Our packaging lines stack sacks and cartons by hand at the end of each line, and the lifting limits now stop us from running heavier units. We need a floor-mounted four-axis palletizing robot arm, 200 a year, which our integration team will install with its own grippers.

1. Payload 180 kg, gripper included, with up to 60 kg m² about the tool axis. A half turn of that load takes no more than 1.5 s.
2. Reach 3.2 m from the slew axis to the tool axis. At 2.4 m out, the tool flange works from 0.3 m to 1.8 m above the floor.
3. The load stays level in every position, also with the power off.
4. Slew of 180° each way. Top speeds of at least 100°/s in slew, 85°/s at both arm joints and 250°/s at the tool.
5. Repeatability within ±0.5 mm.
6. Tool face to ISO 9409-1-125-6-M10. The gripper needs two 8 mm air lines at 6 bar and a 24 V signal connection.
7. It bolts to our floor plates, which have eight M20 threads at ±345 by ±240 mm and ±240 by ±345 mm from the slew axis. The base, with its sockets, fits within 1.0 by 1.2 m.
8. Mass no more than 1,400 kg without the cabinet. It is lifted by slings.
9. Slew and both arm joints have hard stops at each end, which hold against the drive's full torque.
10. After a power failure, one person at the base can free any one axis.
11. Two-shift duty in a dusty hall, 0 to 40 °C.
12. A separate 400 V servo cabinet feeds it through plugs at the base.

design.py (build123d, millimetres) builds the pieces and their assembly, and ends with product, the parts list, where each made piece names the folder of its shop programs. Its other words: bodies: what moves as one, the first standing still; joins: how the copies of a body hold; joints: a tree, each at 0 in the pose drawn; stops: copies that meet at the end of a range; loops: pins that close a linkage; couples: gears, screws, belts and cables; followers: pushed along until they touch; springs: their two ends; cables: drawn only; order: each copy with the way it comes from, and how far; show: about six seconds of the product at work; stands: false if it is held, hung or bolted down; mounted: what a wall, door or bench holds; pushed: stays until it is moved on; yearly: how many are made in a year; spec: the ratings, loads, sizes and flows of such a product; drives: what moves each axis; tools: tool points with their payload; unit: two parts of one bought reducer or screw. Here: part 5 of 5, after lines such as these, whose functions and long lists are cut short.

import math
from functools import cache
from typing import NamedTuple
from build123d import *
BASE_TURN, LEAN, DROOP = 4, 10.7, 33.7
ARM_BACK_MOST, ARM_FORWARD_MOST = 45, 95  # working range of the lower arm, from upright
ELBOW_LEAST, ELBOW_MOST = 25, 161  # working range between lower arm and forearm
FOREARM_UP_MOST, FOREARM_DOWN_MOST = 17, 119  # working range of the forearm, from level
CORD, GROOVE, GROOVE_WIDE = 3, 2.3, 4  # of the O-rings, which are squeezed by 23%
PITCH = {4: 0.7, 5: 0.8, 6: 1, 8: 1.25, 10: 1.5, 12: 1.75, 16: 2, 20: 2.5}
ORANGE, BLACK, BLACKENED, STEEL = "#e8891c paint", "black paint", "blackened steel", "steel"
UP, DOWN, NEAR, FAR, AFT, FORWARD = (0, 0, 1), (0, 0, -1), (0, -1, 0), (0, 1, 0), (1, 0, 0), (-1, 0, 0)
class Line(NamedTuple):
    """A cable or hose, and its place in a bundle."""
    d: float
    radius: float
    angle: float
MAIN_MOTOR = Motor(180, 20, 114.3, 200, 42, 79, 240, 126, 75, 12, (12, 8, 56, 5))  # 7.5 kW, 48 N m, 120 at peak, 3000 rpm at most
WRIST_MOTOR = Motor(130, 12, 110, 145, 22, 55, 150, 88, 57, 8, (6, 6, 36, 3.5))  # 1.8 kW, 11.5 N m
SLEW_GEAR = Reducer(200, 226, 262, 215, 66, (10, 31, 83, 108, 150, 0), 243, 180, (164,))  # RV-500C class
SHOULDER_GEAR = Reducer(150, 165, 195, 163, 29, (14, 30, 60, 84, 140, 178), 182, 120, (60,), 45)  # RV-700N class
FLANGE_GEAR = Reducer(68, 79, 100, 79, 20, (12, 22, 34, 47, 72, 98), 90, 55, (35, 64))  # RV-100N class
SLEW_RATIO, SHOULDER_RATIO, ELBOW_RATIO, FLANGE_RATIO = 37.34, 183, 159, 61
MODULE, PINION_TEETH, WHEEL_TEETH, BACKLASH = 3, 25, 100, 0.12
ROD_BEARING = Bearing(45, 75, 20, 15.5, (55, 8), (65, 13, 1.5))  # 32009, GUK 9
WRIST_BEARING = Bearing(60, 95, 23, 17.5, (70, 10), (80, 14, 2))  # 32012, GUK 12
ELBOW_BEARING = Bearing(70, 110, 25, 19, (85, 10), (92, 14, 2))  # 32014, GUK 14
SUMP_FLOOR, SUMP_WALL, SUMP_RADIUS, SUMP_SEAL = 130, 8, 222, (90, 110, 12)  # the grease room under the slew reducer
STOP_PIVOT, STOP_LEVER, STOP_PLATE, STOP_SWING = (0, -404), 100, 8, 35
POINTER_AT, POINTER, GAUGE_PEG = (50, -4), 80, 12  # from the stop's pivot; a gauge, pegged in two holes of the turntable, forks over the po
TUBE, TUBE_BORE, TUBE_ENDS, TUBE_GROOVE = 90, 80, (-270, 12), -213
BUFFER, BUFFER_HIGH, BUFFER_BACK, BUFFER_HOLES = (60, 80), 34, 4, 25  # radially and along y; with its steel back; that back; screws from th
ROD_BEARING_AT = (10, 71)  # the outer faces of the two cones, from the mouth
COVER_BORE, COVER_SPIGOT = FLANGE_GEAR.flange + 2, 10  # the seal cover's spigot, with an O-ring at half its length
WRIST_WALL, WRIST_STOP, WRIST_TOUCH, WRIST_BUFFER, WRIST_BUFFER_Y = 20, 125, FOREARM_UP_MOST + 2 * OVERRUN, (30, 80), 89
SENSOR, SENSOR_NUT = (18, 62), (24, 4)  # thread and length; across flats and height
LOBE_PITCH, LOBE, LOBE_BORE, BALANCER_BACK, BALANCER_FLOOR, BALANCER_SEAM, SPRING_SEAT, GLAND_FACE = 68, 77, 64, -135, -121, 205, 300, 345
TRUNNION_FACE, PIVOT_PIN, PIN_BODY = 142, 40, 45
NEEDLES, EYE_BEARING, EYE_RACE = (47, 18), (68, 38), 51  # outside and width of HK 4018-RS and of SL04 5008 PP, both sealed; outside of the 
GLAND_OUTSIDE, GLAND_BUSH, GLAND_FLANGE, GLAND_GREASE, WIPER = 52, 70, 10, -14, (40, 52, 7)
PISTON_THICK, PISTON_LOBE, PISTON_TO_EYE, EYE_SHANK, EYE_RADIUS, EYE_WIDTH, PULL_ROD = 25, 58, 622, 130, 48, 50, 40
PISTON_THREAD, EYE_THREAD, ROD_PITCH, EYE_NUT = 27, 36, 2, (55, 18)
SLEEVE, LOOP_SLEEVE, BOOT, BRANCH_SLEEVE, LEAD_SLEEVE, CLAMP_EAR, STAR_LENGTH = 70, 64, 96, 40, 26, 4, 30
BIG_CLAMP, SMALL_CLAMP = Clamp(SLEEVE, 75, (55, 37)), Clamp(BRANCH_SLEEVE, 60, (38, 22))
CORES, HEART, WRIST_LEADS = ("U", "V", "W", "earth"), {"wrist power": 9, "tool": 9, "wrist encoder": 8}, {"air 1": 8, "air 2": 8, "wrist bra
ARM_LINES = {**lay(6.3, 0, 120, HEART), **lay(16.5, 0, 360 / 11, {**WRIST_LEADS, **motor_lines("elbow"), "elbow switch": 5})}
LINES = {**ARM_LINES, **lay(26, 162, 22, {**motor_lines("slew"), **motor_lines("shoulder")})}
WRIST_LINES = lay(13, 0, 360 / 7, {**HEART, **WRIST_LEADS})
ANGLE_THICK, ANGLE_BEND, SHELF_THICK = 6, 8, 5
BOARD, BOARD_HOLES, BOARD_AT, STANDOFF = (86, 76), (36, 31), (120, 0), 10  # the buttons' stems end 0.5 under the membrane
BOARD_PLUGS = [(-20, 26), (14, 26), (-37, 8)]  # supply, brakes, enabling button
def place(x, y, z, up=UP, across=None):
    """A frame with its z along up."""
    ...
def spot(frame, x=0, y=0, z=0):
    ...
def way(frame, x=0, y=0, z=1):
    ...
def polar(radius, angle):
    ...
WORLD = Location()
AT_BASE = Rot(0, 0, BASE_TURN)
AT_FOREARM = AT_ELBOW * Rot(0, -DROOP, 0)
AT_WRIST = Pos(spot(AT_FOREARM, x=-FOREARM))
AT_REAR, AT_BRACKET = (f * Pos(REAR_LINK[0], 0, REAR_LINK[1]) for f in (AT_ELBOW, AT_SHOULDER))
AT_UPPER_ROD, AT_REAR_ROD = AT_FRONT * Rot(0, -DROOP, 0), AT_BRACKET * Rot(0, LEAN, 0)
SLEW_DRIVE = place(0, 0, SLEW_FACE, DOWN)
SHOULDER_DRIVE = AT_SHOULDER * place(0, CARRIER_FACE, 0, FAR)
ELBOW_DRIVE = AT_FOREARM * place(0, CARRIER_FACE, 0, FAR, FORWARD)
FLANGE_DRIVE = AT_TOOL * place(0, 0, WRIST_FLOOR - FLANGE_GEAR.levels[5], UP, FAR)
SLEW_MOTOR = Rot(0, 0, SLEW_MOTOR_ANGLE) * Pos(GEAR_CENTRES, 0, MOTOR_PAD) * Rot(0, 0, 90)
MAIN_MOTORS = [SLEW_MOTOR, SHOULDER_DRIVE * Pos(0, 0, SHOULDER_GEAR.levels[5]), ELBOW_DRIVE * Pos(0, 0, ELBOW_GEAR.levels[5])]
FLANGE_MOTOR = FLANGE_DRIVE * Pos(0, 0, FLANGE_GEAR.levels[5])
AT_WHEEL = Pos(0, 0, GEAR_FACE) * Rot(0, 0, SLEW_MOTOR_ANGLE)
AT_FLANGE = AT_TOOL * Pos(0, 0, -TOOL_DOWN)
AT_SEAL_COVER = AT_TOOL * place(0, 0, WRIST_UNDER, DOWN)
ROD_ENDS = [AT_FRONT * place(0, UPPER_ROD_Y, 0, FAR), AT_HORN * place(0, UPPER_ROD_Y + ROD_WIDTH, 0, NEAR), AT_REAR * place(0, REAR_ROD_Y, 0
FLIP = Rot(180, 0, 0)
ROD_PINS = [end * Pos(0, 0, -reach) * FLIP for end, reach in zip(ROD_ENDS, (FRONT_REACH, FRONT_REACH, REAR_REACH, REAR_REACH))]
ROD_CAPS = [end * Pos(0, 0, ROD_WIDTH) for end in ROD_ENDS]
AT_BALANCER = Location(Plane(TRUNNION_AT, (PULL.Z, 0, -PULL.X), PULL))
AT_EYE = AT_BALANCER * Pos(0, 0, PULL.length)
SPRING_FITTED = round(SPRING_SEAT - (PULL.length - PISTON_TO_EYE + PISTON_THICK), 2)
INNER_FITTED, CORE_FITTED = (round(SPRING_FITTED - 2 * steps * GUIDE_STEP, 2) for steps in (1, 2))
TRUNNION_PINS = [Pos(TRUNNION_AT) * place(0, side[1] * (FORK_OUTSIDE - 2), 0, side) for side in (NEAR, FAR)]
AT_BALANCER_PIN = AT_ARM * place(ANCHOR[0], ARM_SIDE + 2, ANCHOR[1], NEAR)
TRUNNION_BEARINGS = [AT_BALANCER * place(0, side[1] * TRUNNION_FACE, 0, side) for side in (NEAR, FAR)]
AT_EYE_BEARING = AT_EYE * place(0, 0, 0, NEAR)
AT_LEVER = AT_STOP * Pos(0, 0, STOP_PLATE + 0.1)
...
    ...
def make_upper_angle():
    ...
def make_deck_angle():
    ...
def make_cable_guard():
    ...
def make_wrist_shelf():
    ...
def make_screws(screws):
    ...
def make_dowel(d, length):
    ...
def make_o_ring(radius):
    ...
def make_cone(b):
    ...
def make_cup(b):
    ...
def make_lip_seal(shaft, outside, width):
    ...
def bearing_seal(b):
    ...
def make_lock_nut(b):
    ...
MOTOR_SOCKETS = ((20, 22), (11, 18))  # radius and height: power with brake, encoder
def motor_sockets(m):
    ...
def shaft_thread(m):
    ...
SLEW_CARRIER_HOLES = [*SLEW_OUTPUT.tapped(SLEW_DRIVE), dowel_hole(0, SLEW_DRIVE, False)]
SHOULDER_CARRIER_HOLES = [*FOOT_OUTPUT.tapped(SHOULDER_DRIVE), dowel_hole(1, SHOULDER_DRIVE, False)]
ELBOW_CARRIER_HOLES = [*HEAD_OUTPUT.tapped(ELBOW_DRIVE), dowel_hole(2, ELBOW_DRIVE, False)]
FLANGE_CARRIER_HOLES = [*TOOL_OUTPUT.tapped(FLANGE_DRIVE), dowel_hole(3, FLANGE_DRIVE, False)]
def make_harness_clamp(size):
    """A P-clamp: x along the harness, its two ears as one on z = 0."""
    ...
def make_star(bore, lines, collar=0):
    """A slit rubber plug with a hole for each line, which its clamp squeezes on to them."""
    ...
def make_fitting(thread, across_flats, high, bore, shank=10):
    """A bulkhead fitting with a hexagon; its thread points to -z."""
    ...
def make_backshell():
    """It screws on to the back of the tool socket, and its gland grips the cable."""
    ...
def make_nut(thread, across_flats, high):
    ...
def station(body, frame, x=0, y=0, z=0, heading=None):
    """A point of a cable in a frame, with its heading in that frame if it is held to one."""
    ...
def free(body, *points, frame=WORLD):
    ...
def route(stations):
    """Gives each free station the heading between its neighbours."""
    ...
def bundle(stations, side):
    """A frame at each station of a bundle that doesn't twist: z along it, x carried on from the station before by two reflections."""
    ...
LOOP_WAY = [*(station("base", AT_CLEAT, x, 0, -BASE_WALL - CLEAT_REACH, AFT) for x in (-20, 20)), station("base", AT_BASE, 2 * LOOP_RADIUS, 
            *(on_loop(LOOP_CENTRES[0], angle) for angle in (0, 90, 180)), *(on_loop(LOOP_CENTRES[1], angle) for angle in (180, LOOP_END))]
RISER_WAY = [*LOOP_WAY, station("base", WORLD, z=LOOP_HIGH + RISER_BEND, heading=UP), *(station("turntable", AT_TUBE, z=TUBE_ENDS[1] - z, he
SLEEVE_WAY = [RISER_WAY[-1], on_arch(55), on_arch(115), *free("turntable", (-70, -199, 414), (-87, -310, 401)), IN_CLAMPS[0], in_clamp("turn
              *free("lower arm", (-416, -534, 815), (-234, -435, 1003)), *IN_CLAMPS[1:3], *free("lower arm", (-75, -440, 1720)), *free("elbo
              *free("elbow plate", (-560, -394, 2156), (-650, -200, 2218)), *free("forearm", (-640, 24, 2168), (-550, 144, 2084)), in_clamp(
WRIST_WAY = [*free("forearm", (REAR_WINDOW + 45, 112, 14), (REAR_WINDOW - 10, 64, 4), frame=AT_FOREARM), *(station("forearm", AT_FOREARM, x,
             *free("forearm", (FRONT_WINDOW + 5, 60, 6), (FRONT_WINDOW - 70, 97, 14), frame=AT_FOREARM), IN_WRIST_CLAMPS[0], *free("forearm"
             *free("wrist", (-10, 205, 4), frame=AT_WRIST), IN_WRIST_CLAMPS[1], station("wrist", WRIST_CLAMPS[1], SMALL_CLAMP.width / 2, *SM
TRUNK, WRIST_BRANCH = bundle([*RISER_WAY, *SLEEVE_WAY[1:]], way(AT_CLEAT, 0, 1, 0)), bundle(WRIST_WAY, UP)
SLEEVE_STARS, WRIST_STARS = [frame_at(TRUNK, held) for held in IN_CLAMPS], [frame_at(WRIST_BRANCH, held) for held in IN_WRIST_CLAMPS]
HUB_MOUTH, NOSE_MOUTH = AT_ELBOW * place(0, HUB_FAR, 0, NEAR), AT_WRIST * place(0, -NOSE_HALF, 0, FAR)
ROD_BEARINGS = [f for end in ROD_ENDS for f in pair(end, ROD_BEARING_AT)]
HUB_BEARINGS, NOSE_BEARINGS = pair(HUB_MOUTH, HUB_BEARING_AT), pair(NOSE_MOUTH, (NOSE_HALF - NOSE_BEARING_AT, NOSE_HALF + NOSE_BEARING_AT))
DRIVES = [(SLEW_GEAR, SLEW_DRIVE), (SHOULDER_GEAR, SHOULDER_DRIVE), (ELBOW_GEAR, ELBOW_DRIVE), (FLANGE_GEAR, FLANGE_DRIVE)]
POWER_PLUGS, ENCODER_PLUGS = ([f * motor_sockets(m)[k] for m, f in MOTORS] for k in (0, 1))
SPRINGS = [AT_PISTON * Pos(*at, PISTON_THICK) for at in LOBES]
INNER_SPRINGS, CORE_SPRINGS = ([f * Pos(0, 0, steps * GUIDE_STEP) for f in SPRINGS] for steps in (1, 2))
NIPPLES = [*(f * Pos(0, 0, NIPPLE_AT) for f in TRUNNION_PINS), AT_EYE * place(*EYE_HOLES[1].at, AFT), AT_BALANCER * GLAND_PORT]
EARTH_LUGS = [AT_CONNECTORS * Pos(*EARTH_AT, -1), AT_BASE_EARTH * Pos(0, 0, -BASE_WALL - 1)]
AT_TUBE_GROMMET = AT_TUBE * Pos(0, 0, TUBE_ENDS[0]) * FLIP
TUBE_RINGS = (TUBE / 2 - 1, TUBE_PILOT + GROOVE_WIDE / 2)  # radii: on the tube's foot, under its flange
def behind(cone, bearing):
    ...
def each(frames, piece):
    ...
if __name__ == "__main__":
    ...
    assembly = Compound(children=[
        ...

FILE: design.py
        *make_screws(TOOL_OUTPUT),  # Hub screw
        AT_SEAL_COVER * make_seal_cover(),  # Seal cover-1
        AT_SEAL_COVER * Pos(0, 0, -COVER_SPIGOT / 2) * make_o_ring(COVER_RING),  # Seal cover ring-1
        AT_SEAL_COVER * Pos(0, 0, 8) * FLIP * make_lip_seal(*HUB_SEAL),  # Hub seal-1
        *make_screws(SEAL_COVER_SCREWS),  # Seal cover screw
        AT_COVER_DOWEL * Pos(0, 0, -COVER_DOWEL[1] / 2) * make_dowel(*COVER_DOWEL),  # Cover dowel-1
        AT_SHELF * make_wrist_shelf(),  # Wrist shelf-1
        *make_screws(SHELF_SCREWS),  # Shelf screw
        SHELF_SOCKET * make_fitting(SOCKET_THREAD, 42, 20, 14, 20),  # Tool socket-1
        SHELF_SOCKET * Pos(0, 0, -SHELF_THICK) * FLIP * make_nut(SOCKET_THREAD, 30, SOCKET_NUT),  # Socket nut-1
        AT_BACKSHELL * make_backshell(),  # Socket backshell-1

        AT_UPPER_ROD * make_upper_rod(),  # Upper rod-1
        AT_REAR_ROD * make_rear_rod(),  # Rear rod-1
        AT_BRACKET * make_near_bracket(),  # Near bracket-1
        AT_BRACKET * make_far_bracket(),  # Far bracket-1
        *make_screws(BRACKET_SCREWS),  # Bracket screw
        *each(ROD_PINS[:2], make_front_pin()),  # Front pin
        ROD_PINS[2] * make_rear_pin(),  # Rear pin-1
        ROD_PINS[3] * make_bracket_pin(),  # Bracket pin-1
        *make_screws(PIN_SCREWS),  # Pin screw
        *each(ROD_BEARINGS, make_cone(ROD_BEARING)),  # Rod cone
        *each(ROD_BEARINGS, make_cup(ROD_BEARING)),  # Rod cup
        *each([behind(f, ROD_BEARING) for f in ROD_BEARINGS[::2]], make_rod_spacer()),  # Rod spacer
        *each([end * Pos(0, 0, 1) for end in ROD_ENDS], bearing_seal(ROD_BEARING)),  # Rod seal
        *each([end * Pos(0, 0, ROD_BEARING_AT[1]) for end in ROD_ENDS], make_lock_nut(ROD_BEARING)),  # Rod nut
        ROD_CAPS[1] * make_rod_cap(),  # Rod cap-1
        *each(ROD_CAPS[:3:2], make_rod_cap()),  # Far rod cap
        ROD_CAPS[3] * make_seal_cap(),  # Seal cap-1
        ROD_CAPS[3] * Pos(0, 0, 2.5 + TAIL_SEAL[2]) * FLIP * make_lip_seal(*TAIL_SEAL),  # Tail seal-1
        *make_screws(ROD_CAP_SCREWS),  # Rod cap screw

        ARM_BRACKETS[0] * make_lower_angle(),  # Lower angle-1
        ARM_BRACKETS[1] * make_upper_angle(),  # Upper angle-1
        AT_DECK_BRACKET * make_deck_angle(),  # Deck angle-1
        AT_GUARD * make_cable_guard(),  # Cable guard-1
        *make_screws(BRACKET_FOOT_SCREWS),  # Angle screw
        AT_FORE_PLATE * make_clamp_plate(),  # Clamp plate-1
        *make_screws(FORE_PLATE_SCREWS),  # Clamp plate screw
        *each(CLAMPS, make_harness_clamp(BIG_CLAMP)),  # Harness clamp
        *each(SLEEVE_STARS, make_star(SLEEVE, ARM_LINES)),  # Harness star
        *each(WRIST_CLAMPS, make_harness_clamp(SMALL_CLAMP)),  # Wrist clamp
        *each(WRIST_STARS, make_star(BRANCH_SLEEVE, WRIST_LINES)),  # Wrist star
        *make_screws(WRIST_CLAMP_SCREWS),  # Wrist clamp screw
        *make_screws(CLAMP_SCREWS),  # Clamp screw
        *make_screws(ELBOW_CLAMP_SCREWS),  # Elbow clamp screw
    ])


# ================================================================ product
def copies(name, *numbers):
    return [f"{name}-{k}" for k in numbers or (1,)]


def one(*names):
    return [f"{name}-1" for name in names]


def female(holes):
    return [{"male": False, "d": h.tap, "pitch": h.pitch or PITCH[h.tap], "from": list(h.at), "to": list(Vector(h.at) + Vector(h.along) * h.tap_depth)} for h in holes if h.tap]


def thread(d, pitch, start, end, male=True, frame=WORLD):
    return {"male": male, "d": d, "pitch": pitch, "from": list(spot(frame, z=start)), "to": list(spot(frame, z=end))}


def made(material, finish, *names):
    return {name: {"folder": name.lower().replace(" ", "_"), "material": material, "finish": finish} for name in names}


def bought(name, material, finish, grams, threads=()):
    return {"bought": name, "material": material, "finish": finish, "grams": grams, **({"threads": list(threads)} if threads else {})}


def motor_pieces(prefix, m, name, grams):
    sockets = [thread(2 * r, 1.5, high, 5, frame=f) for f, (r, high) in zip(motor_sockets(m), MOTOR_SOCKETS)]
    parts = [("frame", "aluminium", "black paint", sockets), ("stator", "steel", "copper", ()), ("rotor", "steel", "steel", female(shaft_thread(m))), ("brake", "steel", "zinc steel", ()), ("encoder", "PBT", "black plastic", ())]
    return {f"{prefix} {part}": bought(name, material, finish, g, threads) for (part, material, finish, threads), g in zip(parts, grams)}


def reducer_pieces(prefix, name, grams, holes, finish=STEEL, input_holes=()):
    parts = [("case", finish, ()), ("carrier", STEEL, female(holes)), ("input", STEEL, female(input_holes))]
    return {f"{prefix} reducer {part}": bought(name, "steel", look, g, threads) for (part, look, threads), g in zip(parts, grams)}


def bearing_pieces(prefix, b, number, nut, grams):
    name = f"tapered roller bearing {number} {b.bore}x{b.outside}x{b.width}"
    return {f"{prefix} cone": bought(f"cone of {name}", "bearing steel", STEEL, grams[0]), f"{prefix} cup": bought(f"cup of {name}", "bearing steel", STEEL, grams[1]), f"{prefix} seal": lip_seal(b.seal[0], b.outside, b.seal[1]),
            f"{prefix} nut": bought(f"self-locking bearing nut {nut} M{b.bore}x{b.nut[2]}", "steel", BLACKENED, grams[2], [thread(b.bore, b.nut[2], 0, b.nut[1], False)])}

def buffer_pieces(name, size):
    kind, area = "polyurethane rubber stop pad {}x{}x{} on a steel back, 95 Shore A".format(*size, BUFFER_HIGH), size[0] * size[1]
    return {name: bought(kind, "rubber", "black rubber", round(area * 0.033)), f"{name} back": bought(kind, "steel", "zinc steel", round(area * 0.03))}


def lip_seal(shaft, outside, width):
    return bought(f"radial lip seal {shaft}x{outside}x{width} NBR", "rubber NBR", "black rubber", round(outside * width / 20))


def screw(s):
    finish = ORANGE if s.name in PAINTED_OVER else BLACKENED
    if s.pitch:
        return bought(f"taper pipe plug {s.kind} M{s.d}x{s.pitch}", "steel", finish, round(s.d**2 * s.length / 200), [thread(s.d, s.pitch, 0, -s.length)])
    return {"bought": f"{s.kind} M{s.d}x{s.length}", "finish": finish}


def o_ring(radius):
    return {"bought": f"ORING {2 * radius - CORD:g}x{CORD}", "material": "rubber NBR"}


SCREWS = [s for s in globals().values() if isinstance(s, Screws) and s is not FLOOR]
PAINTED_OVER = [s.name for s in (ARM_PLUGS, SLEW_CASE, SLEW_OUTPUT, TUBE_SCREWS, FOOT_OUTPUT, BALANCER_PIN_SCREWS, BALANCER_SCREWS, BRACKET_SCREWS, ELBOW_SHAFT_SCREWS, SEAL_COVER_SCREWS)]
PIECES = {
    **made("cast iron", ORANGE, "Base"),
    **made("ductile iron", ORANGE, "Turntable", "Lower arm", "Elbow shaft", "Near bracket", "Far bracket", "Balancer body", "Balancer cap"),
    **made("aluminium A356", ORANGE, "Forearm", "Wrist housing", "Elbow plate", "Upper rod", "Rear rod"),
    **made("aluminium 6061-T6", ORANGE, "Output hub", "Seal cover"),
    **made("alloy steel 42CrMo4", BLACKENED, "Front pin", "Rear pin", "Bracket pin", "Wrist shaft", "Stop dog", "Stop post", "Stop pivot", "Stop pin", "Stop lever"),  # bought quenched and tempered
    **made("alloy steel 42CrMo4", ORANGE, "Balancer pin"),
    **made("alloy steel 42CrMo4", "chrome", "Balancer rod"),
    **made("steel C45", "chrome", "Guide rod"),
    **made("steel C45", STEEL, "Rod spacer", "Elbow spacer", "Wrist spacer"),
    **made("acetal (POM)", "white plastic", "Spring guide", "Spring seat"),
    **made("rubber NBR", "black rubber", "Connector gasket"),
    **made("silicone", "clear", "Button membrane"),
    **made("steel C45", BLACKENED, "Rod cap", "Elbow cap", "Wrist cap", "Wrist sleeve", "Tool flange", "Pinion washer", "Stop block", "Rod eye"),
    **made("steel C45", ORANGE, "Tube flange", "Seal cap", "Far rod cap"),
    **made("case-hardening steel 16MnCr5", STEEL, "Slew pinion", "Centre gear"),
    **made("case-hardening steel 16MnCr5", BLACKENED, "Trunnion pin"),
    **made("phosphor bronze", "bronze", "Gland bush"),
    **made("spring steel", BLACKENED, "Balancer spring", "Inner spring", "Core spring"),
    **made("structural steel S355", BLACKENED, "Cable tube", "Piston", "Stop plate"),
    **made("mild steel S235", BLACK, "Connector plate", "Clamp plate", "Lower angle", "Upper angle", "Deck angle", "Cable guard", "Wrist shelf"),
    **made("steel DC01", BLACK, "Arm cover", "Forearm cover", "Block cover", "Battery cover", "Button bezel"),
    **made("stainless steel 304", "stainless steel", "Zero tag"),
    **made("FR4", "green plastic", "Brake release board"),
    **{s.name: screw(s) for s in SCREWS},
    **motor_pieces("Motor", MAIN_MOTOR, "AC servo motor 7.5 kW 48 N m 400 V with 24 V brake and absolute encoder", (12000, 10500, 11000, 3600, 400)),
    **motor_pieces("Wrist motor", WRIST_MOTOR, "AC servo motor 1.8 kW 11.5 N m 400 V with 24 V brake and absolute encoder", (3200, 3000, 2500, 1100, 200)),
    **reducer_pieces("Slew", f"hollow cycloidal reducer RV-500C class {SLEW_RATIO}:1", (42000, 74000, 4000), SLEW_CARRIER_HOLES, ORANGE, WHEEL_SCREWS.tapped()),
    **reducer_pieces("Shoulder", f"cycloidal reducer RV-700N class {SHOULDER_RATIO}:1", (28000, 72000, 2000), SHOULDER_CARRIER_HOLES),
    **reducer_pieces("Elbow", f"cycloidal reducer RV-500N class {ELBOW_RATIO}:1", (22000, 33000, 2000), ELBOW_CARRIER_HOLES),
    **reducer_pieces("Flange", f"cycloidal reducer RV-100N class {FLANGE_RATIO}:1", (4500, 7000, 400), FLANGE_CARRIER_HOLES),
    **bearing_pieces("Rod", ROD_BEARING, 32009, "GUK 9", (220, 120, 140)),
    **bearing_pieces("Wrist", WRIST_BEARING, 32012, "GUK 12", (390, 200, 200)),
    **bearing_pieces("Elbow", ELBOW_BEARING, 32014, "GUK 14", (560, 280, 260)),
    **{f"Eye bearing {part} ring": bought("sealed cylindrical roller bearing SL04 5008 PP {}x{}x{}".format(PIVOT_PIN, *EYE_BEARING), "bearing steel", STEEL, grams) for part, grams in (("inner", 180), ("outer", 370))},
    "Trunnion bearing": bought("sealed needle roller bearing HK 4018-RS {}x{}x{}".format(PIVOT_PIN, *NEEDLES), "bearing steel", STEEL, 45),
    "Hub seal": lip_seal(*HUB_SEAL), "Tail seal": lip_seal(*TAIL_SEAL), "Sump seal": lip_seal(*SUMP_SEAL),
    "Rod wiper": bought("metal-cased rod wiper {}x{}x{} NBR".format(*WIPER), "rubber NBR", "black rubber", 14),
    "Eye nut": bought(f"thin hexagon nut ISO 8675 M{EYE_THREAD}x{ROD_PITCH}", "steel", BLACKENED, 200, [thread(EYE_THREAD, ROD_PITCH, 0, EYE_NUT[1], False)]),
    "Shear pin": bought("hardened dowel pin ISO 8734 {}x{}".format(*SHEAR_PIN), "steel", BLACKENED, 120), "Cover dowel": {"bought": "ISO2338 {}x{}".format(*COVER_DOWEL)},
    **buffer_pieces("Buffer", BUFFER), **buffer_pieces("Wrist buffer", WRIST_BUFFER),
    "Post buffer": bought("polyurethane rubber buffer sleeve 40x60x30, 90 Shore A", "rubber", "black rubber", 56),
    **{name: o_ring(gear.body + 3.5) for name, (gear, _) in zip(("Slew case ring", "Shoulder case ring", "Elbow case ring", "Flange case ring"), DRIVES)},
    "Slew output ring": o_ring(*SLEW_GEAR.output_seals), "Arm ring": o_ring(*SHOULDER_GEAR.output_seals), "Seal cover ring": o_ring(COVER_RING),
    **{name: o_ring(radius) for name, radius in zip(("Hub ring", "Outer hub ring"), FLANGE_GEAR.output_seals)},  # either side of the hub's screws
    "Motor ring": o_ring(MAIN_MOTOR.pilot / 2 + 5), "Wrist motor ring": o_ring(WRIST_MOTOR.pilot / 2 + 5), "Tube ring": o_ring(TUBE_RINGS[0]), "Tube flange ring": o_ring(TUBE_RINGS[1]),
    "Motor key": bought("parallel key DIN 6885 A 12x8x56", "steel", STEEL, 40), "Wrist motor key": bought("parallel key DIN 6885 A 6x6x36", "steel", STEEL, 10),
    "Floor screw": bought(f"socket head floor screw M{FLOOR.d}x{FLOOR.length}, drawn down to the floor", "steel", BLACKENED, 285),
    "Floor washer": {"bought": f"ISO7089 M{FLOOR.d}", "finish": BLACKENED},
    "Dowel": {"bought": f"ISO2338 {DOWEL}x{DOWEL_LENGTH}"}, "Zero pointer": {"bought": f"ISO2338 {DOWEL}x{POINTER}"}, "Standoff": {"bought": f"STANDOFF M4x{STANDOFF}"},
    **{name: bought(kind, "zinc", BLACK, grams, [thread(2 * r, 1.5, 5, high, False)])
       for name, kind, grams, (r, high) in zip(("Power plug", "Encoder plug"), ("keyed round plug M40 8-pin 630 V 75 A", "keyed round plug 10-pin 60 V 2 A"), (320, 50), MOTOR_SOCKETS)},
    "Power socket": bought("bulkhead connector Han-Modular 24B, 10 contacts of 1000 V 70 A and 8 of 400 V 16 A", "aluminium", "grey paint", 620), "Signal socket": bought("bulkhead connector Han 10B 42-pin 250 V 10 A", "aluminium", "grey paint", 260),
    "Tool socket": bought("round panel socket M25 12-pin 24 V 2 A", "brass", "#7a3024 paint", 90, [thread(SOCKET_THREAD, 1.5, 0, -20)]),
    "Socket backshell": bought("backshell M25x1.5 with gland for 9 mm cable", "PA6", "black plastic", 55, [thread(SOCKET_THREAD, 1.5, 0, 16, False)]),
    "Socket nut": bought("panel lock nut M25x1.5", "brass", "nickel", 9, [thread(SOCKET_THREAD, 1.5, 0, SOCKET_NUT, False)]),
    "Air fitting": bought("push-in bulkhead air fitting M16x1 for 8 mm hose, 10 bar", "brass", "nickel", 35, [thread(AIR_THREAD, 1, 0, -10)]),
    "Fitting nut": bought("panel lock nut M16x1", "brass", "nickel", 5, [thread(AIR_THREAD, 1, 0, 5, False)]),
    "Enabling button": bought("sealed momentary push-button M16x1 IP67 24 V 5 A", "stainless steel 304", "stainless steel", 18, [thread(AIR_THREAD, 1, 0, -12)]),
    "Grease nipple": bought("grease nipple DIN 71412 M8", "steel", "zinc steel", 8, [thread(8, PITCH[8], 0, -10)]),
    "Encoder battery": bought("encoder battery pack 3.6 V 8 Ah with protection", "ABS", "black plastic", 130, female(BATTERY_SCREWS.tapped())),
    "Elbow switch": bought("inductive proximity switch 24 V 0.2 A, 7 mm range", "PBT", "black plastic", 180),
    "Wrist switch": bought("inductive proximity switch M18x1 24 V 0.2 A, flush, 8 mm range on all metals", "brass", "nickel", 60, [thread(SENSOR[0], 1, 0, SENSOR[1] - 10)]),
    "Switch nut": bought("lock nut M18x1", "brass", "nickel", 6, [thread(SENSOR[0], 1, 0, SENSOR_NUT[1], False)]), "Lead clip": bought("P-clip for 5 mm cable", "steel", "zinc steel", 4),
    "Earth lug": bought("ring cable lug M6 6 mm2", "copper", "tin", 3), "Earth nut": {"bought": f"ISO4032 M{EARTH_STUD.d}"},
    "Cable cleat": bought(f"split cable cleat with a rubber insert for {len(LINES)} lines of 5 to 9 mm", "PA6", "black plastic", 300, female(CLEAT_SCREWS.tapped())),
    "Tube grommet": bought("rubber grommet for an 80 mm bore", "rubber NBR", "black rubber", 22), "Window grommet": bought("rubber grommet for a 110 x 66 slot", "rubber NBR", "black rubber", 25),
    "Harness clamp": bought("rubber-lined P-clamp for 70 mm sleeve", "steel", BLACK, 340), "Wrist clamp": bought("rubber-lined P-clamp for 40 mm sleeve", "steel", BLACK, 170),
    **{name: bought(f"slit rubber cable star {bore} mm for {len(lines)} lines", "rubber NBR", "black rubber", grams)
       for name, bore, lines, grams in (("Tube star", TUBE_BORE, LINES, 150), ("Harness star", SLEEVE, ARM_LINES, 110), ("Wrist star", BRANCH_SLEEVE, WRIST_LINES, 35))},
}
PIECES["Balancer rod"]["threads"] = [thread(*t) for t in BALANCER_ROD.threads]
PIECES["Piston"]["threads"] = [thread(PISTON_THREAD, ROD_PITCH, 0, PISTON_THICK, False)]
PIECES["Rod eye"]["threads"] = female(EYE_HOLES)


def motor_case(k):
    """The parts of a main motor that stand still; k counts the axes from 0."""
    return [f"Motor {part}-{k + 1}" for part in ("frame", "stator", "brake", "encoder")]


def motor_fittings(k):
    return [*motor_case(k), *MOTOR_SCREWS.names(k), *(f"{name}-{k + 1}" for name in ("Motor ring", "Power plug", "Encoder plug"))]


def rod_pin_parts(k):
    return [ROD_PIN_NAMES[k], *PIN_SCREWS.names(k), *copies("Rod cone", 2 * k + 1, 2 * k + 2), f"Rod spacer-{k + 1}", f"Rod nut-{k + 1}"]


def rod_end_parts(k):
    return [ROD_CAP_NAMES[k], *ROD_CAP_SCREWS.names(k), *copies("Rod cup", 2 * k + 1, 2 * k + 2), f"Rod seal-{k + 1}"]


def clamp_parts(k):
    return [f"Harness clamp-{k + 1}", f"Harness star-{k + 1}", *(CLAMP_SCREWS.names(k) if k < len(CLAMP_SCREWS.frames) else ELBOW_CLAMP_SCREWS.names())]


def wrist_clamp_parts(k):
    return [f"Wrist clamp-{k + 1}", f"Wrist star-{k + 1}", *WRIST_CLAMP_SCREWS.names(k)]


def four(*names):
    return [copy for name in names for copy in copies(name, 1, 2, 3, 4)]


def names_of(*screws):
    return [name for s in screws for name in s.names()]


ROD_PIN_NAMES, ROD_CAP_NAMES = [*copies("Front pin", 1, 2), *one("Rear pin", "Bracket pin")], ["Far rod cap-1", "Rod cap-1", "Far rod cap-2", "Seal cap-1"]
WRIST_MOTOR_CASE = one("Wrist motor frame", "Wrist motor stator", "Wrist motor brake", "Wrist motor encoder")
BODIES = {
    "base": ["Base-1"],
    "stop lever": one("Stop lever", "Stop post", "Post buffer"),
    "turntable": [*one("Turntable", "Slew reducer carrier", "Slew output ring", "Stop dog", "Tube flange", "Cable tube", "Tube ring", "Tube flange ring", "Stop block", "Shoulder reducer case", "Shoulder case ring", "Near bracket", "Far bracket", "Deck angle", "Cable guard"),
                  *copies("Dowel", 1, 6), *copies("Trunnion pin", 1, 2), *copies("Grease nipple", 1, 2), *one("Tube grommet", "Tube star", "Shear pin"), *motor_fittings(0), *motor_fittings(1), *rod_pin_parts(3), *clamp_parts(0),
                  *names_of(SLEW_OUTPUT, DOG_SCREW, TUBE_SCREWS, STOP_BLOCK_SCREWS, SHOULDER_CASE, TRUNNION_SCREWS, BRACKET_SCREWS), *GREASE_PLUGS.names(0, 2, 3), *BRACKET_FOOT_SCREWS.names(2, 3)],
    "centre gear": [*one("Centre gear", "Slew reducer input"), *WHEEL_SCREWS.names()],
    "slew rotor": [*one("Motor rotor", "Motor key", "Slew pinion", "Pinion washer"), *PINION_SCREW.names()],
    "shoulder rotor": ["Motor rotor-2", "Motor key-2", "Shoulder reducer input-1", *INPUT_SCREWS.names(0)],
    "lower arm": [*one("Lower arm", "Shoulder reducer carrier", "Elbow reducer carrier", "Balancer pin", "Eye bearing inner ring", "Elbow shaft", "Elbow spacer", "Elbow nut", "Lower angle", "Upper angle"), *copies("Arm ring", 1, 2), *copies("Arm cover", 1, 2),
                  *copies("Dowel", 2, 3), *four("Buffer", "Buffer back"), *BUFFER_SCREWS.names(0, 1, 2, 3), *copies("Elbow cone", 1, 2), *clamp_parts(1), *clamp_parts(2), *names_of(FOOT_OUTPUT, HEAD_OUTPUT, ARM_PLUGS, ARM_COVER_SCREWS, BALANCER_PIN_SCREWS, ELBOW_SHAFT_SCREWS), *BRACKET_FOOT_SCREWS.names(0, 1)],
    "balancer": [*one("Balancer body", "Balancer cap", "Gland bush", "Rod wiper"), *copies("Trunnion bearing", 1, 2), *copies("Dowel", 7, 8), "Grease nipple-4",
                 *four("Balancer spring", "Inner spring", "Core spring", "Guide rod", "Spring seat"), *BALANCER_SCREWS.names()],
    "piston": [*one("Piston", "Balancer rod", "Rod eye", "Eye nut", "Eye bearing outer ring"), *four("Spring guide"), "Grease nipple-3"],
    "forearm": [*one("Forearm", "Elbow reducer case", "Elbow case ring", "Forearm cover", "Elbow switch", "Lead clip", "Clamp plate"), *copies("Wrist cup", 1, 2), *copies("Wrist seal", 1, 2), *copies("Window grommet", 1, 2), *motor_fittings(2), *clamp_parts(3), *wrist_clamp_parts(0),
                *names_of(ELBOW_CASE, FORE_COVER_SCREWS, SWITCH_SCREWS, LEAD_CLIP_SCREW, FORE_PLATE_SCREWS), *GREASE_PLUGS.names(4, 5)],
    "elbow rotor": ["Motor rotor-3", "Motor key-3", "Elbow reducer input-1", *INPUT_SCREWS.names(1)],
    "elbow plate": [*one("Elbow plate", "Elbow seal", "Elbow cap"), *copies("Elbow cup", 1, 2), *ELBOW_CAP_SCREWS.names(), *rod_pin_parts(0), *rod_pin_parts(2), *clamp_parts(4)],
    "wrist": [*one("Wrist housing", "Wrist shaft", "Wrist spacer", "Wrist sleeve", "Wrist nut", "Wrist cap", "Cover dowel", "Flange reducer case", "Flange case ring", "Wrist motor ring", "Seal cover", "Seal cover ring", "Hub seal", "Wrist shelf", "Tool socket", "Socket nut", "Socket backshell"), *WRIST_MOTOR_CASE,
              *copies("Wrist cone", 1, 2), *copies("Zero tag", 1, 2), *copies("Air fitting", 3, 4), *copies("Fitting nut", 3, 4), "Power plug-4", "Encoder plug-4", *rod_pin_parts(1), *wrist_clamp_parts(1),
              *one("Wrist buffer", "Wrist buffer back", "Wrist switch", "Switch nut"), *BUFFER_SCREWS.names(4),
              *names_of(WRIST_CAP_SCREWS, TAG_SCREWS, FLANGE_CASE, WRIST_MOTOR_SCREWS, WRIST_PLUGS, SEAL_COVER_SCREWS, SHELF_SCREWS)],
    "flange rotor": [*one("Wrist motor rotor", "Wrist motor key", "Flange reducer input"), *WRIST_INPUT_SCREW.names()],
    "flange": [*one("Tool flange", "Output hub", "Flange reducer carrier", "Hub ring", "Outer hub ring"), *copies("Dowel", 4, 5), *TOOL_OUTPUT.names()],
    "upper rod": ["Upper rod-1", *rod_end_parts(0), *rod_end_parts(1)],
    "rear rod": ["Rear rod-1", "Tail seal-1", *rod_end_parts(2), *rod_end_parts(3)],
}

PRESSED = {
    "Connector plate-1": four("Standoff"),  # the standoffs clinch as they are pressed in
    "Base-1": ["Sump seal-1"], "Stop plate-1": ["Zero pointer-1"], "Stop lever-1": ["Stop post-1"], "Stop post-1": ["Post buffer-1"], "Tube flange-1": ["Cable tube-1"], "Cable tube-1": one("Tube grommet", "Tube star"),
    "Slew reducer carrier-1": ["Dowel-1"], "Shoulder reducer carrier-1": ["Dowel-2"], "Elbow reducer carrier-1": ["Dowel-3"], "Flange reducer carrier-1": ["Dowel-4"], "Output hub-1": ["Dowel-5"],
    "Turntable-1": ["Dowel-6", "Shear pin-1"], "Wrist housing-1": ["Cover dowel-1"],
    "Balancer body-1": [*copies("Trunnion bearing", 1, 2), *copies("Dowel", 7, 8), *four("Guide rod")], "Piston-1": four("Spring guide"), "Rod eye-1": ["Eye bearing outer ring-1"],
    "Balancer cap-1": ["Gland bush-1"], "Gland bush-1": ["Rod wiper-1"], "Elbow plate-1": [*copies("Elbow cup", 1, 2), "Elbow seal-1"],
    "Forearm-1": [*copies("Wrist cup", 1, 2), *copies("Wrist seal", 1, 2), *copies("Window grommet", 1, 2)], "Seal cover-1": ["Hub seal-1"], "Seal cap-1": ["Tail seal-1"],
    "Upper rod-1": [*copies("Rod cup", 1, 2, 3, 4), *copies("Rod seal", 1, 2)], "Rear rod-1": [*copies("Rod cup", 5, 6, 7, 8), *copies("Rod seal", 3, 4)],
}
CLAMPED = [[f"{prefix} star-{k + 1}", f"{prefix} clamp-{k + 1}"] for prefix, clamps in (("Harness", CLAMPS), ("Wrist", WRIST_CLAMPS)) for k in range(len(clamps))]


def hinge(name, on, moves, frame, axis, **more):
    return {"name": name, "type": "hinge", "on": on, "moves": moves, "at": list(spot(frame)), "axis": list(axis), **more}


ELBOW_POSED = 90 - LEAN - DROOP
LEANING, DROOPING = [LEAN - ARM_BACK_MOST, LEAN + ARM_FORWARD_MOST], [DROOP - FOREARM_DOWN_MOST, DROOP + FOREARM_UP_MOST]


def reverse(span):
    return [-end for end in span[::-1]]


JOINTS = [
    hinge("slew", "base", "turntable", SLEW_DRIVE, UP, range=[BASE_TURN - 180, BASE_TURN + 180]),
    hinge("stop lever", "base", "stop lever", AT_LEVER, UP, range=[-STOP_SWING, STOP_SWING]),
    hinge("centre gear", "turntable", "centre gear", AT_WHEEL, UP),
    hinge("slew rotor", "turntable", "slew rotor", SLEW_MOTOR, UP),
    hinge("shoulder", "turntable", "lower arm", SHOULDER_DRIVE, NEAR, range=LEANING, after={"elbow": 17}),
    hinge("shoulder rotor", "turntable", "shoulder rotor", MAIN_MOTORS[1], NEAR),
    hinge("elbow", "lower arm", "forearm", ELBOW_DRIVE, FAR, range=[ELBOW_LEAST - ELBOW_POSED, ELBOW_MOST - ELBOW_POSED], after={"shoulder": 65}),
    hinge("elbow rotor", "forearm", "elbow rotor", MAIN_MOTORS[2], FAR),
    hinge("elbow plate", "lower arm", "elbow plate", HUB_MOUTH, FAR, range=LEANING),
    hinge("wrist pivot", "forearm", "wrist", AT_WRIST, FAR, range=reverse(DROOPING)),
    hinge("rear rod", "turntable", "rear rod", ROD_ENDS[3], FAR, range=reverse(LEANING)),
    hinge("upper rod", "elbow plate", "upper rod", ROD_ENDS[0], FAR, range=DROOPING),
    hinge("trunnion", "turntable", "balancer", AT_BALANCER, FAR, range=[-8, 16]),
    {"name": "piston", "type": "slide", "on": "balancer", "moves": "piston", "at": list(spot(AT_BALANCER, z=GLAND_FACE)), "axis": list(way(AT_BALANCER)), "range": [-5, 137]},
    hinge("flange", "wrist", "flange", FLANGE_DRIVE, UP, range=[-360, 360]),
    hinge("flange rotor", "wrist", "flange rotor", FLANGE_MOTOR, UP),
]


# ---------------------------------------------------------------- order of assembly
def put(names, frame=WORLD, travel=60, back=False):
    """Pieces that come in down the frame's z, or up it."""
    return {"put": [names] if isinstance(names, str) else names, "from": list(way(frame, z=-1 if back else 1)), "travel": travel}


def fasten(screws, *which):
    return [put(screws.names(k), screws.places(k)[0], screws.length + 10) for k in which or range(len(screws.frames))]


def built(name, first, steps, frame, travel, back=False):
    """A group that is built on the bench, starting from its first pieces, and then put in."""
    return [{"group": name, "steps": [{"put": [first] if isinstance(first, str) else first}, *steps]}, put(f"@{name}", frame, travel, back)]


def fit_reducer(prefix, frame, screws):
    unit = one(f"{prefix} reducer case", f"{prefix} reducer carrier", f"{prefix} reducer input")
    return [*built(f"{prefix} reducer", unit, [put(f"{prefix} case ring-1", frame, 120)], frame, 220, True), *fasten(screws)]


def fit_motor(k, more=()):
    frame = MAIN_MOTORS[k]
    steps = [put(f"Motor key-{k + 1}", frame * Rot(0, 90, 0), 15), put(f"Motor ring-{k + 1}", frame, 90, True), *more]
    return [*built(f"motor {k + 1}", [*motor_case(k), f"Motor rotor-{k + 1}"], steps, frame, 140), *fasten(MOTOR_SCREWS, k)]


def fit_ring(name, number, frame, travel=50):
    return put(f"{name}-{number}", frame, travel, True)


def rod_bearings(k):
    """Both cups, and the cone that the seal shuts in."""
    return [*(fit_ring("Rod cup", n + 1, ROD_BEARINGS[n]) for n in (2 * k, 2 * k + 1)), fit_ring("Rod cone", 2 * k + 1, ROD_ENDS[k]), fit_ring("Rod seal", k + 1, ROD_ENDS[k], 20)]


def pin_rod_end(k, cap=None):
    closed = cap or [put(ROD_CAP_NAMES[k], ROD_CAPS[k], 20)]
    threaded = [put(name, ROD_CAPS[k], 130) for name in (f"Rod spacer-{k + 1}", f"Rod cone-{2 * k + 2}", f"Rod nut-{k + 1}")]
    return [put(ROD_PIN_NAMES[k], ROD_PINS[k], 230), *fasten(PIN_SCREWS, k), *threaded, *closed, *fasten(ROD_CAP_SCREWS, k)]


def fit_clamp(prefix, k, frame):
    return built(f"{prefix.lower()} clamp {k + 1}", f"{prefix} clamp-{k + 1}", [put(f"{prefix} star-{k + 1}", frame * Rot(0, 90, 0))], frame, 20)


def bracket_screws(k, side):
    """They go into the bracket's recess from the side."""
    return {"put": BRACKET_SCREWS.names(k), "path": [[0, 0, BRACKET_SCREWS.length + 1], [0, 50 * side[1], 0]]}


FROM_NEAR, FROM_FAR, FROM_AFT = (place(0, 0, 0, side) for side in (NEAR, FAR, AFT))

BASE_ORDER = [
    {"put": ["Base-1"]}, put(copies("Floor washer", *range(1, 9)), travel=10), *fasten(FLOOR),
    {"put": ["Cable cleat-1"], "path": [list(Vector(way(AT_BASE, 0, -1, 0)) * 30), list(Vector(way(AT_BASE, 1, 0, 0)) * 300)]}, *fasten(CLEAT_SCREWS), put("Earth lug-2", AT_BASE_EARTH, 20, True), *fasten(EARTH_SCREW),
    *built("connector panel", "Connector plate-1", [put(copies("Standoff", 1, 2, 3, 4), AT_CONNECTORS, 30), put("Brake release board-1", AT_BOARD, 30, True), *fasten(BOARD_SCREWS), put("Power socket-1", AT_POWER), *fasten(POWER_SCREWS),
                                                    put("Signal socket-1", AT_SIGNAL), *fasten(SIGNAL_SCREWS), *fasten(EARTH_STUD), put("Earth lug-1", AT_CONNECTORS, 20, True), put("Earth nut-1", AT_CONNECTORS, 20, True),
                                                    put(copies("Air fitting", 1, 2), AT_CONNECTORS, 20), put("Enabling button-1", AT_ENABLE, 40), put(copies("Fitting nut", 1, 2, 5), AT_CONNECTORS, 30, True),
                                                    put("Button membrane-1", AT_BEZEL, 10), put("Button bezel-1", AT_BEZEL, 10), *fasten(BEZEL_SCREWS), put("Connector gasket-1", AT_GASKET, 40, True)], AT_CONNECTORS, 60),
    *fasten(CONNECTOR_SCREWS),
    *built("battery", "Battery cover-1", [put("Encoder battery-1", AT_BATTERY_COVER, 20, True), *fasten(BATTERY_SCREWS)], AT_BATTERY_COVER, 60), *fasten(BATTERY_COVER_SCREWS),
    *(put(f"Block cover-{k + 1}", frame, 20) for k, frame in enumerate(BLOCK_COVERS)), *fasten(BLOCK_COVER_SCREWS),
    *built("stop plate", "Stop plate-1", [put("Zero pointer-1", travel=20)], WORLD, 60), *fasten(STOP_PLATE_SCREWS), put(copies("Stop pin", 1, 2)), *fasten(STOP_PIN_SCREWS),
    *built("stop lever", "Stop lever-1", [put("Stop post-1"), put("Post buffer-1")], WORLD, 90), put("Stop pivot-1", travel=90), *fasten(PIVOT_SCREW),
    put("Sump seal-1", travel=110), *fit_reducer("Slew", SLEW_DRIVE, SLEW_CASE), put(one("Slew output ring", "Dowel", "Centre gear")), *fasten(WHEEL_SCREWS),
    *built("turntable", "Turntable-1", [put("Stop dog-1", AT_DOG, 70), *fasten(DOG_SCREW)], WORLD, 150), *fasten(SLEW_OUTPUT), *fasten(GREASE_PLUGS, 0, 1),
    *built("cable tube", "Tube flange-1", [put("Cable tube-1", travel=40, back=True), put("Tube flange ring-1", travel=290, back=True), put("Tube ring-1", travel=70, back=True),
                                           put("Tube grommet-1", AT_TUBE_GROMMET, 20), put("Tube star-1", travel=40)], WORLD, 310), *fasten(TUBE_SCREWS),
]
SHOULDER_ORDER = [
    *fit_reducer("Shoulder", SHOULDER_DRIVE, SHOULDER_CASE), *fit_motor(1), *fasten(INPUT_SCREWS, 0), *fasten(GREASE_PLUGS, 2, 3), put("Shear pin-1", FROM_NEAR, 40), put("Stop block-1", FROM_NEAR), *fasten(STOP_BLOCK_SCREWS),
    put(["Arm ring-1", "Dowel-2"], FROM_NEAR, 20),
    *built("lower arm", "Lower arm-1", [*(put([f"Buffer-{k + 1}", f"Buffer back-{k + 1}"], frame, 20) for k, frame in enumerate(BUFFERS)), *fasten(BUFFER_SCREWS, 0, 1, 2, 3), *fasten(ARM_PLUGS)], FROM_NEAR, 320), *fasten(FOOT_OUTPUT),
    put(copies("Arm cover", 1, 2), FROM_NEAR, 20), *fasten(ARM_COVER_SCREWS),
    put("Cable guard-1", travel=20), *fasten(BRACKET_FOOT_SCREWS, 3),
    *built("balancer", "Balancer body-1",  # its cap is closed under a press
           [*(put(f"Trunnion bearing-{k + 1}", frame, 30) for k, frame in enumerate(TRUNNION_BEARINGS)), put(copies("Dowel", 7, 8), AT_BALANCER, 20), put(four("Guide rod"), AT_BALANCER, 360),
            *built("piston", "Piston-1", [put("Balancer rod-1", AT_BALANCER, 30), put(four("Spring guide"), AT_BALANCER, 30)], AT_BALANCER, 460),
            *(put(four(name), AT_BALANCER, 520) for name in ("Core spring", "Inner spring", "Balancer spring", "Spring seat")),
            *built("balancer cap", "Balancer cap-1", [put("Gland bush-1", AT_BALANCER, 80), put("Rod wiper-1", AT_BALANCER, 15), put("Grease nipple-4", NIPPLES[3], 15)], AT_BALANCER, 280),
            *fasten(BALANCER_SCREWS), put("Eye nut-1", AT_BALANCER, 70),
            *built("rod eye", "Rod eye-1", [put(one("Eye bearing outer ring", "Eye bearing inner ring"), AT_EYE_BEARING, 50)], AT_BALANCER, 50), put("Grease nipple-3", NIPPLES[2], 15)], AT_BALANCER, 700, True),
    *(put(f"Trunnion pin-{k + 1}", frame, 75) for k, frame in enumerate(TRUNNION_PINS)), *fasten(TRUNNION_SCREWS), *(put(f"Grease nipple-{k + 1}", frame, 15) for k, frame in enumerate(NIPPLES[:2])),
    put("Balancer pin-1", AT_BALANCER_PIN, 210), *fasten(BALANCER_PIN_SCREWS),
    *fit_motor(0, [put("Slew pinion-1", travel=90, back=True), put("Pinion washer-1", travel=20, back=True), *fasten(PINION_SCREW)]),
]
ELBOW_ORDER = [
    *built("forearm", "Forearm-1",
           [*fit_reducer("Elbow", ELBOW_DRIVE, ELBOW_CASE), *fit_motor(2), *fasten(INPUT_SCREWS, 1), *fasten(GREASE_PLUGS, 4, 5), put(["Arm ring-2", "Dowel-3"], FROM_NEAR, 20),
            put("Wrist spacer-1", FROM_FAR, 130), *(fit_ring(name, k + 1, frame) for name in ("Wrist cup", "Wrist cone") for k, frame in enumerate(NOSE_BEARINGS)), put("Wrist seal-1", FROM_NEAR, 20), put("Wrist seal-2", FROM_FAR, 20),
            put(copies("Window grommet", 1, 2), FROM_FAR, 20), put("Forearm cover-1", FROM_NEAR, 20), *fasten(FORE_COVER_SCREWS), put("Elbow switch-1", AT_SWITCH, 20), *fasten(SWITCH_SCREWS),
            put("Lead clip-1", AT_LEAD_CLIP, 10), *fasten(LEAD_CLIP_SCREW), put("Clamp plate-1", FROM_FAR, 20), *fasten(FORE_PLATE_SCREWS)], FROM_FAR, 160),
    *fasten(HEAD_OUTPUT), put("Elbow shaft-1", FROM_NEAR), *fasten(ELBOW_SHAFT_SCREWS),
    *built("elbow plate", "Elbow plate-1", [*(fit_ring("Elbow cup", k + 1, frame) for k, frame in enumerate(HUB_BEARINGS)), fit_ring("Elbow cone", 1, HUB_MOUTH), put("Elbow seal-1", FROM_FAR, 20)], FROM_NEAR, 150),
    *(put(name, FROM_NEAR, 80) for name in ("Elbow spacer-1", "Elbow cone-2", "Elbow nut-1")), put("Elbow cap-1", FROM_NEAR, 20), *fasten(ELBOW_CAP_SCREWS),
]
WRIST_ORDER = [
    *built("wrist", "Wrist housing-1",
           [*fit_reducer("Flange", FLANGE_DRIVE, FLANGE_CASE), *fasten(WRIST_PLUGS),
            put(one("Wrist buffer", "Wrist buffer back"), AT_WRIST_BUFFER, 10), *fasten(BUFFER_SCREWS, 4), put("Wrist switch-1", FROM_FAR, 40), put("Switch nut-1", FROM_FAR, 50),
            *built("motor 4", [*WRIST_MOTOR_CASE, "Wrist motor rotor-1"], [put("Wrist motor key-1", FROM_FAR, 15), put("Wrist motor ring-1", travel=70, back=True)], WORLD, 380), *fasten(WRIST_MOTOR_SCREWS), *fasten(WRIST_INPUT_SCREW),
            put(["Hub ring-1", "Outer hub ring-1", "Dowel-4", "Cover dowel-1"], travel=30, back=True), put("Output hub-1", travel=40, back=True), *built("seal cover", "Seal cover-1", [put("Hub seal-1", travel=30), put("Seal cover ring-1", travel=20)], WORLD, 90, True), *fasten(SEAL_COVER_SCREWS),
            put("Dowel-5", travel=20, back=True), put("Tool flange-1", travel=20, back=True), *fasten(TOOL_OUTPUT), put(copies("Zero tag", 1, 2), FROM_NEAR, 10), *fasten(TAG_SCREWS),
            *built("shelf", "Wrist shelf-1", [put("Tool socket-1", SHELF_SOCKET, 20), put("Socket nut-1", SHELF_SOCKET, 20, True), put("Socket backshell-1", AT_BACKSHELL, 20), put(copies("Air fitting", 3, 4), travel=20),
                                              put(copies("Fitting nut", 3, 4), travel=20, back=True)], FROM_FAR, 20), *fasten(SHELF_SCREWS)], WORLD, 250),
    put("Wrist shaft-1", FROM_NEAR, 270), *fasten(WRIST_CAP_SCREWS, 0), put("Wrist sleeve-1", FROM_FAR, 80), put("Wrist nut-1", FROM_FAR, 30), put("Wrist cap-1", FROM_FAR, 20), *fasten(WRIST_CAP_SCREWS, 1),
]
ROD_ORDER = [
    *built("upper rod", "Upper rod-1", [*rod_bearings(0), *rod_bearings(1)], WORLD, 150), *pin_rod_end(0), *pin_rod_end(1),
    put("Dowel-6", travel=20), put("Near bracket-1", travel=20), bracket_screws(0, NEAR),
    *built("rear rod", "Rear rod-1", [*rod_bearings(2), *rod_bearings(3)], FROM_AFT, 200), *pin_rod_end(2), *pin_rod_end(3, built("seal cap", "Seal cap-1", [put("Tail seal-1", FROM_FAR, 15)], FROM_FAR, 70)),
    put("Far bracket-1", FROM_FAR, 90), bracket_screws(1, FAR),
]
HARNESS_ORDER = [
    put(one("Lower angle", "Upper angle"), FROM_NEAR, 20), put("Deck angle-1", travel=20), *fasten(BRACKET_FOOT_SCREWS, 0, 1, 2),
    *(step for prefix, clamps in (("Harness", CLAMPS), ("Wrist", WRIST_CLAMPS)) for k, frame in enumerate(clamps) for step in fit_clamp(prefix, k, frame)),
    *fasten(CLAMP_SCREWS), *fasten(ELBOW_CLAMP_SCREWS), *fasten(WRIST_CLAMP_SCREWS),
    *(put([f"Power plug-{k + 1}", f"Encoder plug-{k + 1}"], frame, 25) for k, frame in enumerate(POWER_PLUGS)),
]


# ---------------------------------------------------------------- cables
def strand(frames, line):
    """One line of a bundle, which keeps its place beside the others."""
    return [station(body, frame, *polar(line.radius, line.angle), 0, UP) for body, frame in frames]


def cable(d, finish, *stations):
    return {"d": d, "finish": finish, "through": [[body, [round(v, 1) for v in at], [round(v, 3) for v in heading]] for body, at, heading in route(stations)]}


def plug_end(body, plugs, k):
    return station(body, plugs[k], z=MOTOR_SOCKETS[plugs is ENCODER_PLUGS][1] + 32, heading=DOWN)


def harness_line(name, finish, start, *end):
    """From the connector plate through the cleat, round the loop and up the slew tube, and on in the sleeves as far as it goes."""
    trunk = strand(TRUNK if name in ARM_LINES else TRUNK[:len(RISER_WAY)], LINES[name])
    branch = strand(WRIST_BRANCH, WRIST_LINES[name]) if name in WRIST_LINES else []
    return cable(LINES[name].d, finish, start, *trunk, *branch, *end)


def behind_socket(socket, x, y=0):
    return station("base", socket, x, y, -18, DOWN)


def brake_output(k):
    """Two poles of the board's brake plug."""
    return station("base", AT_BOARD, BOARD_PLUGS[1][0] + 8 * (k - 1.5), BOARD_PLUGS[1][1], -10, DOWN)


def motor_feed(k, axis, *stations):
    """Four cores from the power socket and the brake's pair from the board, which reach the motor's plug in one sleeve."""
    way_ = [*stations, plug_end(stations[-1][0], POWER_PLUGS, k)]
    starts = [*(behind_socket(AT_POWER, 28 * k - 49 + x, y) for x in (0, 10) for y in (-6, 6)), brake_output(k)]
    frames = bundle(way_, AFT)
    return [cable(LEAD_SLEEVE, DARK_CLOTH, *way_), *(harness_line(f"{axis} {core}", POWER, start, *strand(frames, Line(0, 7.5, 72 * n))) for n, (core, start) in enumerate(zip((*CORES, "brake"), starts)))]


POWER, SIGNAL, AIR, CLOTH, DARK_CLOTH = "black rubber", "black rubber", "black plastic", "#9c9ea3 fabric", "black fabric"
AIR_IN = [f * Pos(0, 0, 8) for f in AIR_FITTINGS[:2]]
# Supply, all from the cabinet, which is left out:
#   400 V servo outputs, 26 A rated and 65 A for a second or two for axes 1 to 3: nine of the power socket's 70 A contacts, then single cores of 10 mm2 and a 75 A plug a motor
#   400 V servo output, 6 A and 14 A for axis 4: three of the power socket's 16 A contacts, then a 4 x 1.5 mm2 cable
#   24 V, 5 A brake rail (1 A a brake), its return and the release line: three more 16 A contacts, the brake release board with its 6.3 A fuse, then a pair from the board's plug to each motor's power plug
#   24 V, 5 A service rail, battery-backed and never switched: one more 16 A contact, the board's second 6.3 A fuse, the enabling button, then the four release buttons
#   While the enabling button is closed, or stuck, the board shorts the release line: a brake then lifts only by its own button, and the robot can't be run.
#   5 V, 0.6 A and the encoder pairs: signal socket, then one cable an encoder; the 3.6 V battery keeps their turn counts
#   24 V, 2 A for the tool socket and the overtravel switches of elbow and wrist, either of which stops the drives: signal socket
#   earth: power socket, then the connector plate's stud, the base's screw, and one core to each motor's frame
#   The cabinet's two-channel stop circuit opens the brake rail and the release line at once, and the servo contactors only when the brakes are in (stop category 1).
#   A 30 V suppressor across each coil ends its current in about 50 ms, also when the mains fail.
CABLES = [
    cable(SLEEVE, CLOTH, *SLEEVE_WAY[:-1]), cable(SLEEVE, DARK_CLOTH, *SLEEVE_WAY[-2:]), cable(BOOT, CLOTH, *SLEEVE_WAY[:2]), cable(LOOP_SLEEVE, DARK_CLOTH, *LOOP_WAY[1:]), cable(BRANCH_SLEEVE, DARK_CLOTH, *WRIST_WAY),
    *motor_feed(0, "slew", *free("turntable", (-25, 55, 490), (-125, 200, 565))),
    *motor_feed(1, "shoulder", *free("turntable", (-45, 75, 520), (-75, 200, 630))),
    *motor_feed(2, "elbow", station("forearm", WORLD, -435, 160, 1665, (0.45, 0.6, -0.6)), *free("forearm", (-345, 250, 1675))),
    harness_line("slew encoder", SIGNAL, behind_socket(AT_SIGNAL, -22), *free("turntable", (-25, 100, 540), (-70, 215, 640)), plug_end("turntable", ENCODER_PLUGS, 0)),
    harness_line("shoulder encoder", SIGNAL, behind_socket(AT_SIGNAL, -13), *free("turntable", (-95, 150, 500), (-170, 330, 610)), plug_end("turntable", ENCODER_PLUGS, 1)),
    harness_line("elbow encoder", SIGNAL, behind_socket(AT_SIGNAL, -4), *free("forearm", (-395, 270, 1680)), plug_end("forearm", ENCODER_PLUGS, 2)),
    harness_line("wrist power", POWER, behind_socket(AT_POWER, 38), *free("wrist", (-276, 178, 10), (-300, 170, 36), frame=AT_WRIST), plug_end("wrist", POWER_PLUGS, 3)),
    harness_line("wrist brake", POWER, brake_output(3), *free("wrist", (-258, 160, -5), (-293, 163, 48), frame=AT_WRIST), plug_end("wrist", POWER_PLUGS, 3)),
    harness_line("wrist encoder", SIGNAL, behind_socket(AT_SIGNAL, 5), *free("wrist", (-262, 174, 30), (-290, 163, 114), frame=AT_WRIST), plug_end("wrist", ENCODER_PLUGS, 3)),
    harness_line("tool", SIGNAL, behind_socket(AT_SIGNAL, 14), *free("wrist", (-270, 180, 22), (-342, 192, 46), frame=AT_WRIST), station("wrist", AT_BACKSHELL, z=BACKSHELL[1], heading=DOWN),
                 station("wrist", SHELF_SOCKET, z=-20, heading=UP)),
    harness_line("air 1", AIR, behind_socket(AIR_IN[0], 0), *free("wrist", (-280, 177, 15), (-385, 238, 32), frame=AT_WRIST), station("wrist", AIR_FITTINGS[2], z=24, heading=DOWN)),
    harness_line("air 2", "#c4c8d0 plastic", behind_socket(AIR_IN[1], 0), *free("wrist", (-275, 182, -2), (-360, 240, 18), frame=AT_WRIST), station("wrist", AIR_FITTINGS[3], z=24, heading=DOWN)),
    harness_line("elbow switch", SIGNAL, behind_socket(AT_SIGNAL, 22, 6), *free("forearm", (-375, 117, 75), (-408, 100, 123), (-367, 60, 151), (-172, 75, 166), frame=AT_FOREARM), station("forearm", AT_LEAD_CLIP, 0, *LEAD_LOOP, AFT),
                 *free("forearm", (-165, -40, 168), (-181, -93, 171), frame=AT_FOREARM), station("forearm", AT_SWITCH * SWITCH_GLAND, heading=DOWN)),
    harness_line("wrist switch", SIGNAL, behind_socket(AT_SIGNAL, 22, -6), *free("wrist", (-245, 195, 15), (-175, 230, 38), frame=AT_WRIST), station("wrist", AT_WRIST_SWITCH, z=SENSOR[1], heading=DOWN)),
    cable(5, POWER, station("base", AT_ENABLE, z=-28, heading=DOWN), station("base", AT_CONNECTORS, 50, -12, -52), station("base", AT_BOARD, *BOARD_PLUGS[2], 0, UP)),
    cable(6, POWER, station("base", AT_POWER, 50, 10, -18, DOWN), station("base", AT_CONNECTORS, 30, 25, -65), station("base", AT_BOARD, *BOARD_PLUGS[0], 0, UP)),
    cable(4, SIGNAL, station("base", AT_BATTERY_COVER, 0, 0, -30, DOWN), station("base", AT_CONNECTORS, -40, -5, -70), station("base", AT_SIGNAL, -22, -10, -18, UP)),
    cable(4, "#7fae2a plastic", station("base", AT_POWER, -50, -10, -18, DOWN), station("base", AT_CONNECTORS, -115, -15, -40), station("base", EARTH_LUGS[0], -20, 0, 0, AFT)),
    cable(4, "#7fae2a plastic", station("base", AT_POWER, -50, 10, -18, DOWN), station("base", AT_CONNECTORS, -60, 40, -75), station("base", AT_BASE_EARTH, 20, 35, -70), station("base", AT_BASE_EARTH, -38, 14, -38), station("base", EARTH_LUGS[1], -20, 0, -2, AFT)),
]

product = {
    "name": "Four-axis palletizing robot, 180 kg",
    "yearly": 200,
    "pieces": PIECES,
    "bodies": BODIES,
    "joins": [[piece, holder, "press"] for holder, pieces in PRESSED.items() for piece in pieces] + [[*pair_, "clamp"] for pair_ in CLAMPED],
    "joints": JOINTS,
    "stops": [{"joint": "stop lever", "at": side * STOP_SWING, "between": ["Stop lever-1", name]} for side, name in ((1, "Stop pin-1"), (-1, "Stop pin-2"))],
    "loops": [{"between": pair_, "at": list(spot(frame)), "axis": list(FAR)} for pair_, frame in ((["rear rod", "elbow plate"], ROD_ENDS[2]), (["upper rod", "wrist"], ROD_ENDS[1]), (["piston", "lower arm"], AT_EYE))],
    "couples": [
        {"follows": "centre gear", "drive": "slew", "ratio": SLEW_RATIO - 1, "between": one("Slew reducer input", "Slew reducer carrier"), "unit": True},  # one less, as the motor rides on the carrier
        {"follows": "slew rotor", "drive": "centre gear", "ratio": -WHEEL_TEETH / PINION_TEETH, "between": one("Slew pinion", "Centre gear")},
        *({"follows": f"{axis} rotor", "drive": axis, "ratio": ratio, "between": one(f"{axis.title()} reducer input", f"{axis.title()} reducer carrier"), "unit": True}
          for axis, ratio in (("shoulder", SHOULDER_RATIO), ("elbow", -ELBOW_RATIO), ("flange", FLANGE_RATIO))),
    ],
    "followers": [{"joint": "stop lever", "between": one("Post buffer", "Stop dog"), "pushed": True}],
    "springs": [{"copy": f"{name}-{k + 1}", "from": ["piston", list(spot(f))], "to": ["balancer", list(spot(f, z=fitted))]}
                for name, feet, fitted in (("Balancer spring", SPRINGS, SPRING_FITTED), ("Inner spring", INNER_SPRINGS, INNER_FITTED), ("Core spring", CORE_SPRINGS, CORE_FITTED)) for k, f in enumerate(feet)],
    # Rated and peak: the less of what the motor gives through 85% and of what the reducer bears at a mean 10 rpm.
    # With 180 kg the shoulder holds 6600 N m at the most beyond its balancer, and the elbow 3800, as the rods carry the wrist's overhang.
    "drives": [
        {"joint": "slew", "by": ["Motor stator-1", "Motor rotor-1"], "rated": 5500, "peak": 12200, "speed": 120, "brake": True},
        {"joint": "shoulder", "by": ["Motor stator-2", "Motor rotor-2"], "rated": 7400, "peak": 17500, "speed": 98, "brake": True},
        {"joint": "elbow", "by": ["Motor stator-3", "Motor rotor-3"], "rated": 5500, "peak": 12200, "speed": 113, "brake": True},
        {"joint": "flange", "by": one("Wrist motor stator", "Wrist motor rotor"), "rated": 560, "peak": 1390, "speed": 295, "brake": True},
    ],
    "tools": [{"on": "Tool flange-1", "at": list(spot(AT_FLANGE)), "payload_kg": 180}],
    "cables": CABLES,  # those of cloth are sleeves round the others
    "order": BASE_ORDER + SHOULDER_ORDER + ELBOW_ORDER + WRIST_ORDER + ROD_ORDER + HARNESS_ORDER,
    "show": [
        {"move": {"shoulder": 42, "elbow": 22}, "seconds": 1.0},
        {"move": {"shoulder": 15, "elbow": 45}, "seconds": 0.9},
        {"move": {"slew": 110, "flange": -200}, "seconds": 1.3},
        {"move": {"shoulder": 72, "elbow": 62}, "seconds": 1.0},
        {"move": {"shoulder": 20, "elbow": 40}, "seconds": 0.9},
        {"move": {"slew": 0, "shoulder": 0, "elbow": 0, "flange": 0}, "seconds": 1.3},
    ],
    "stands": False,
    "mounted": ["Base-1", *FLOOR.names()],  # on a steel plate that is anchored to the floor
    "spec": {"grams": 1200000, "mates": [["Tool flange-1", "PCD 125"]]},
}
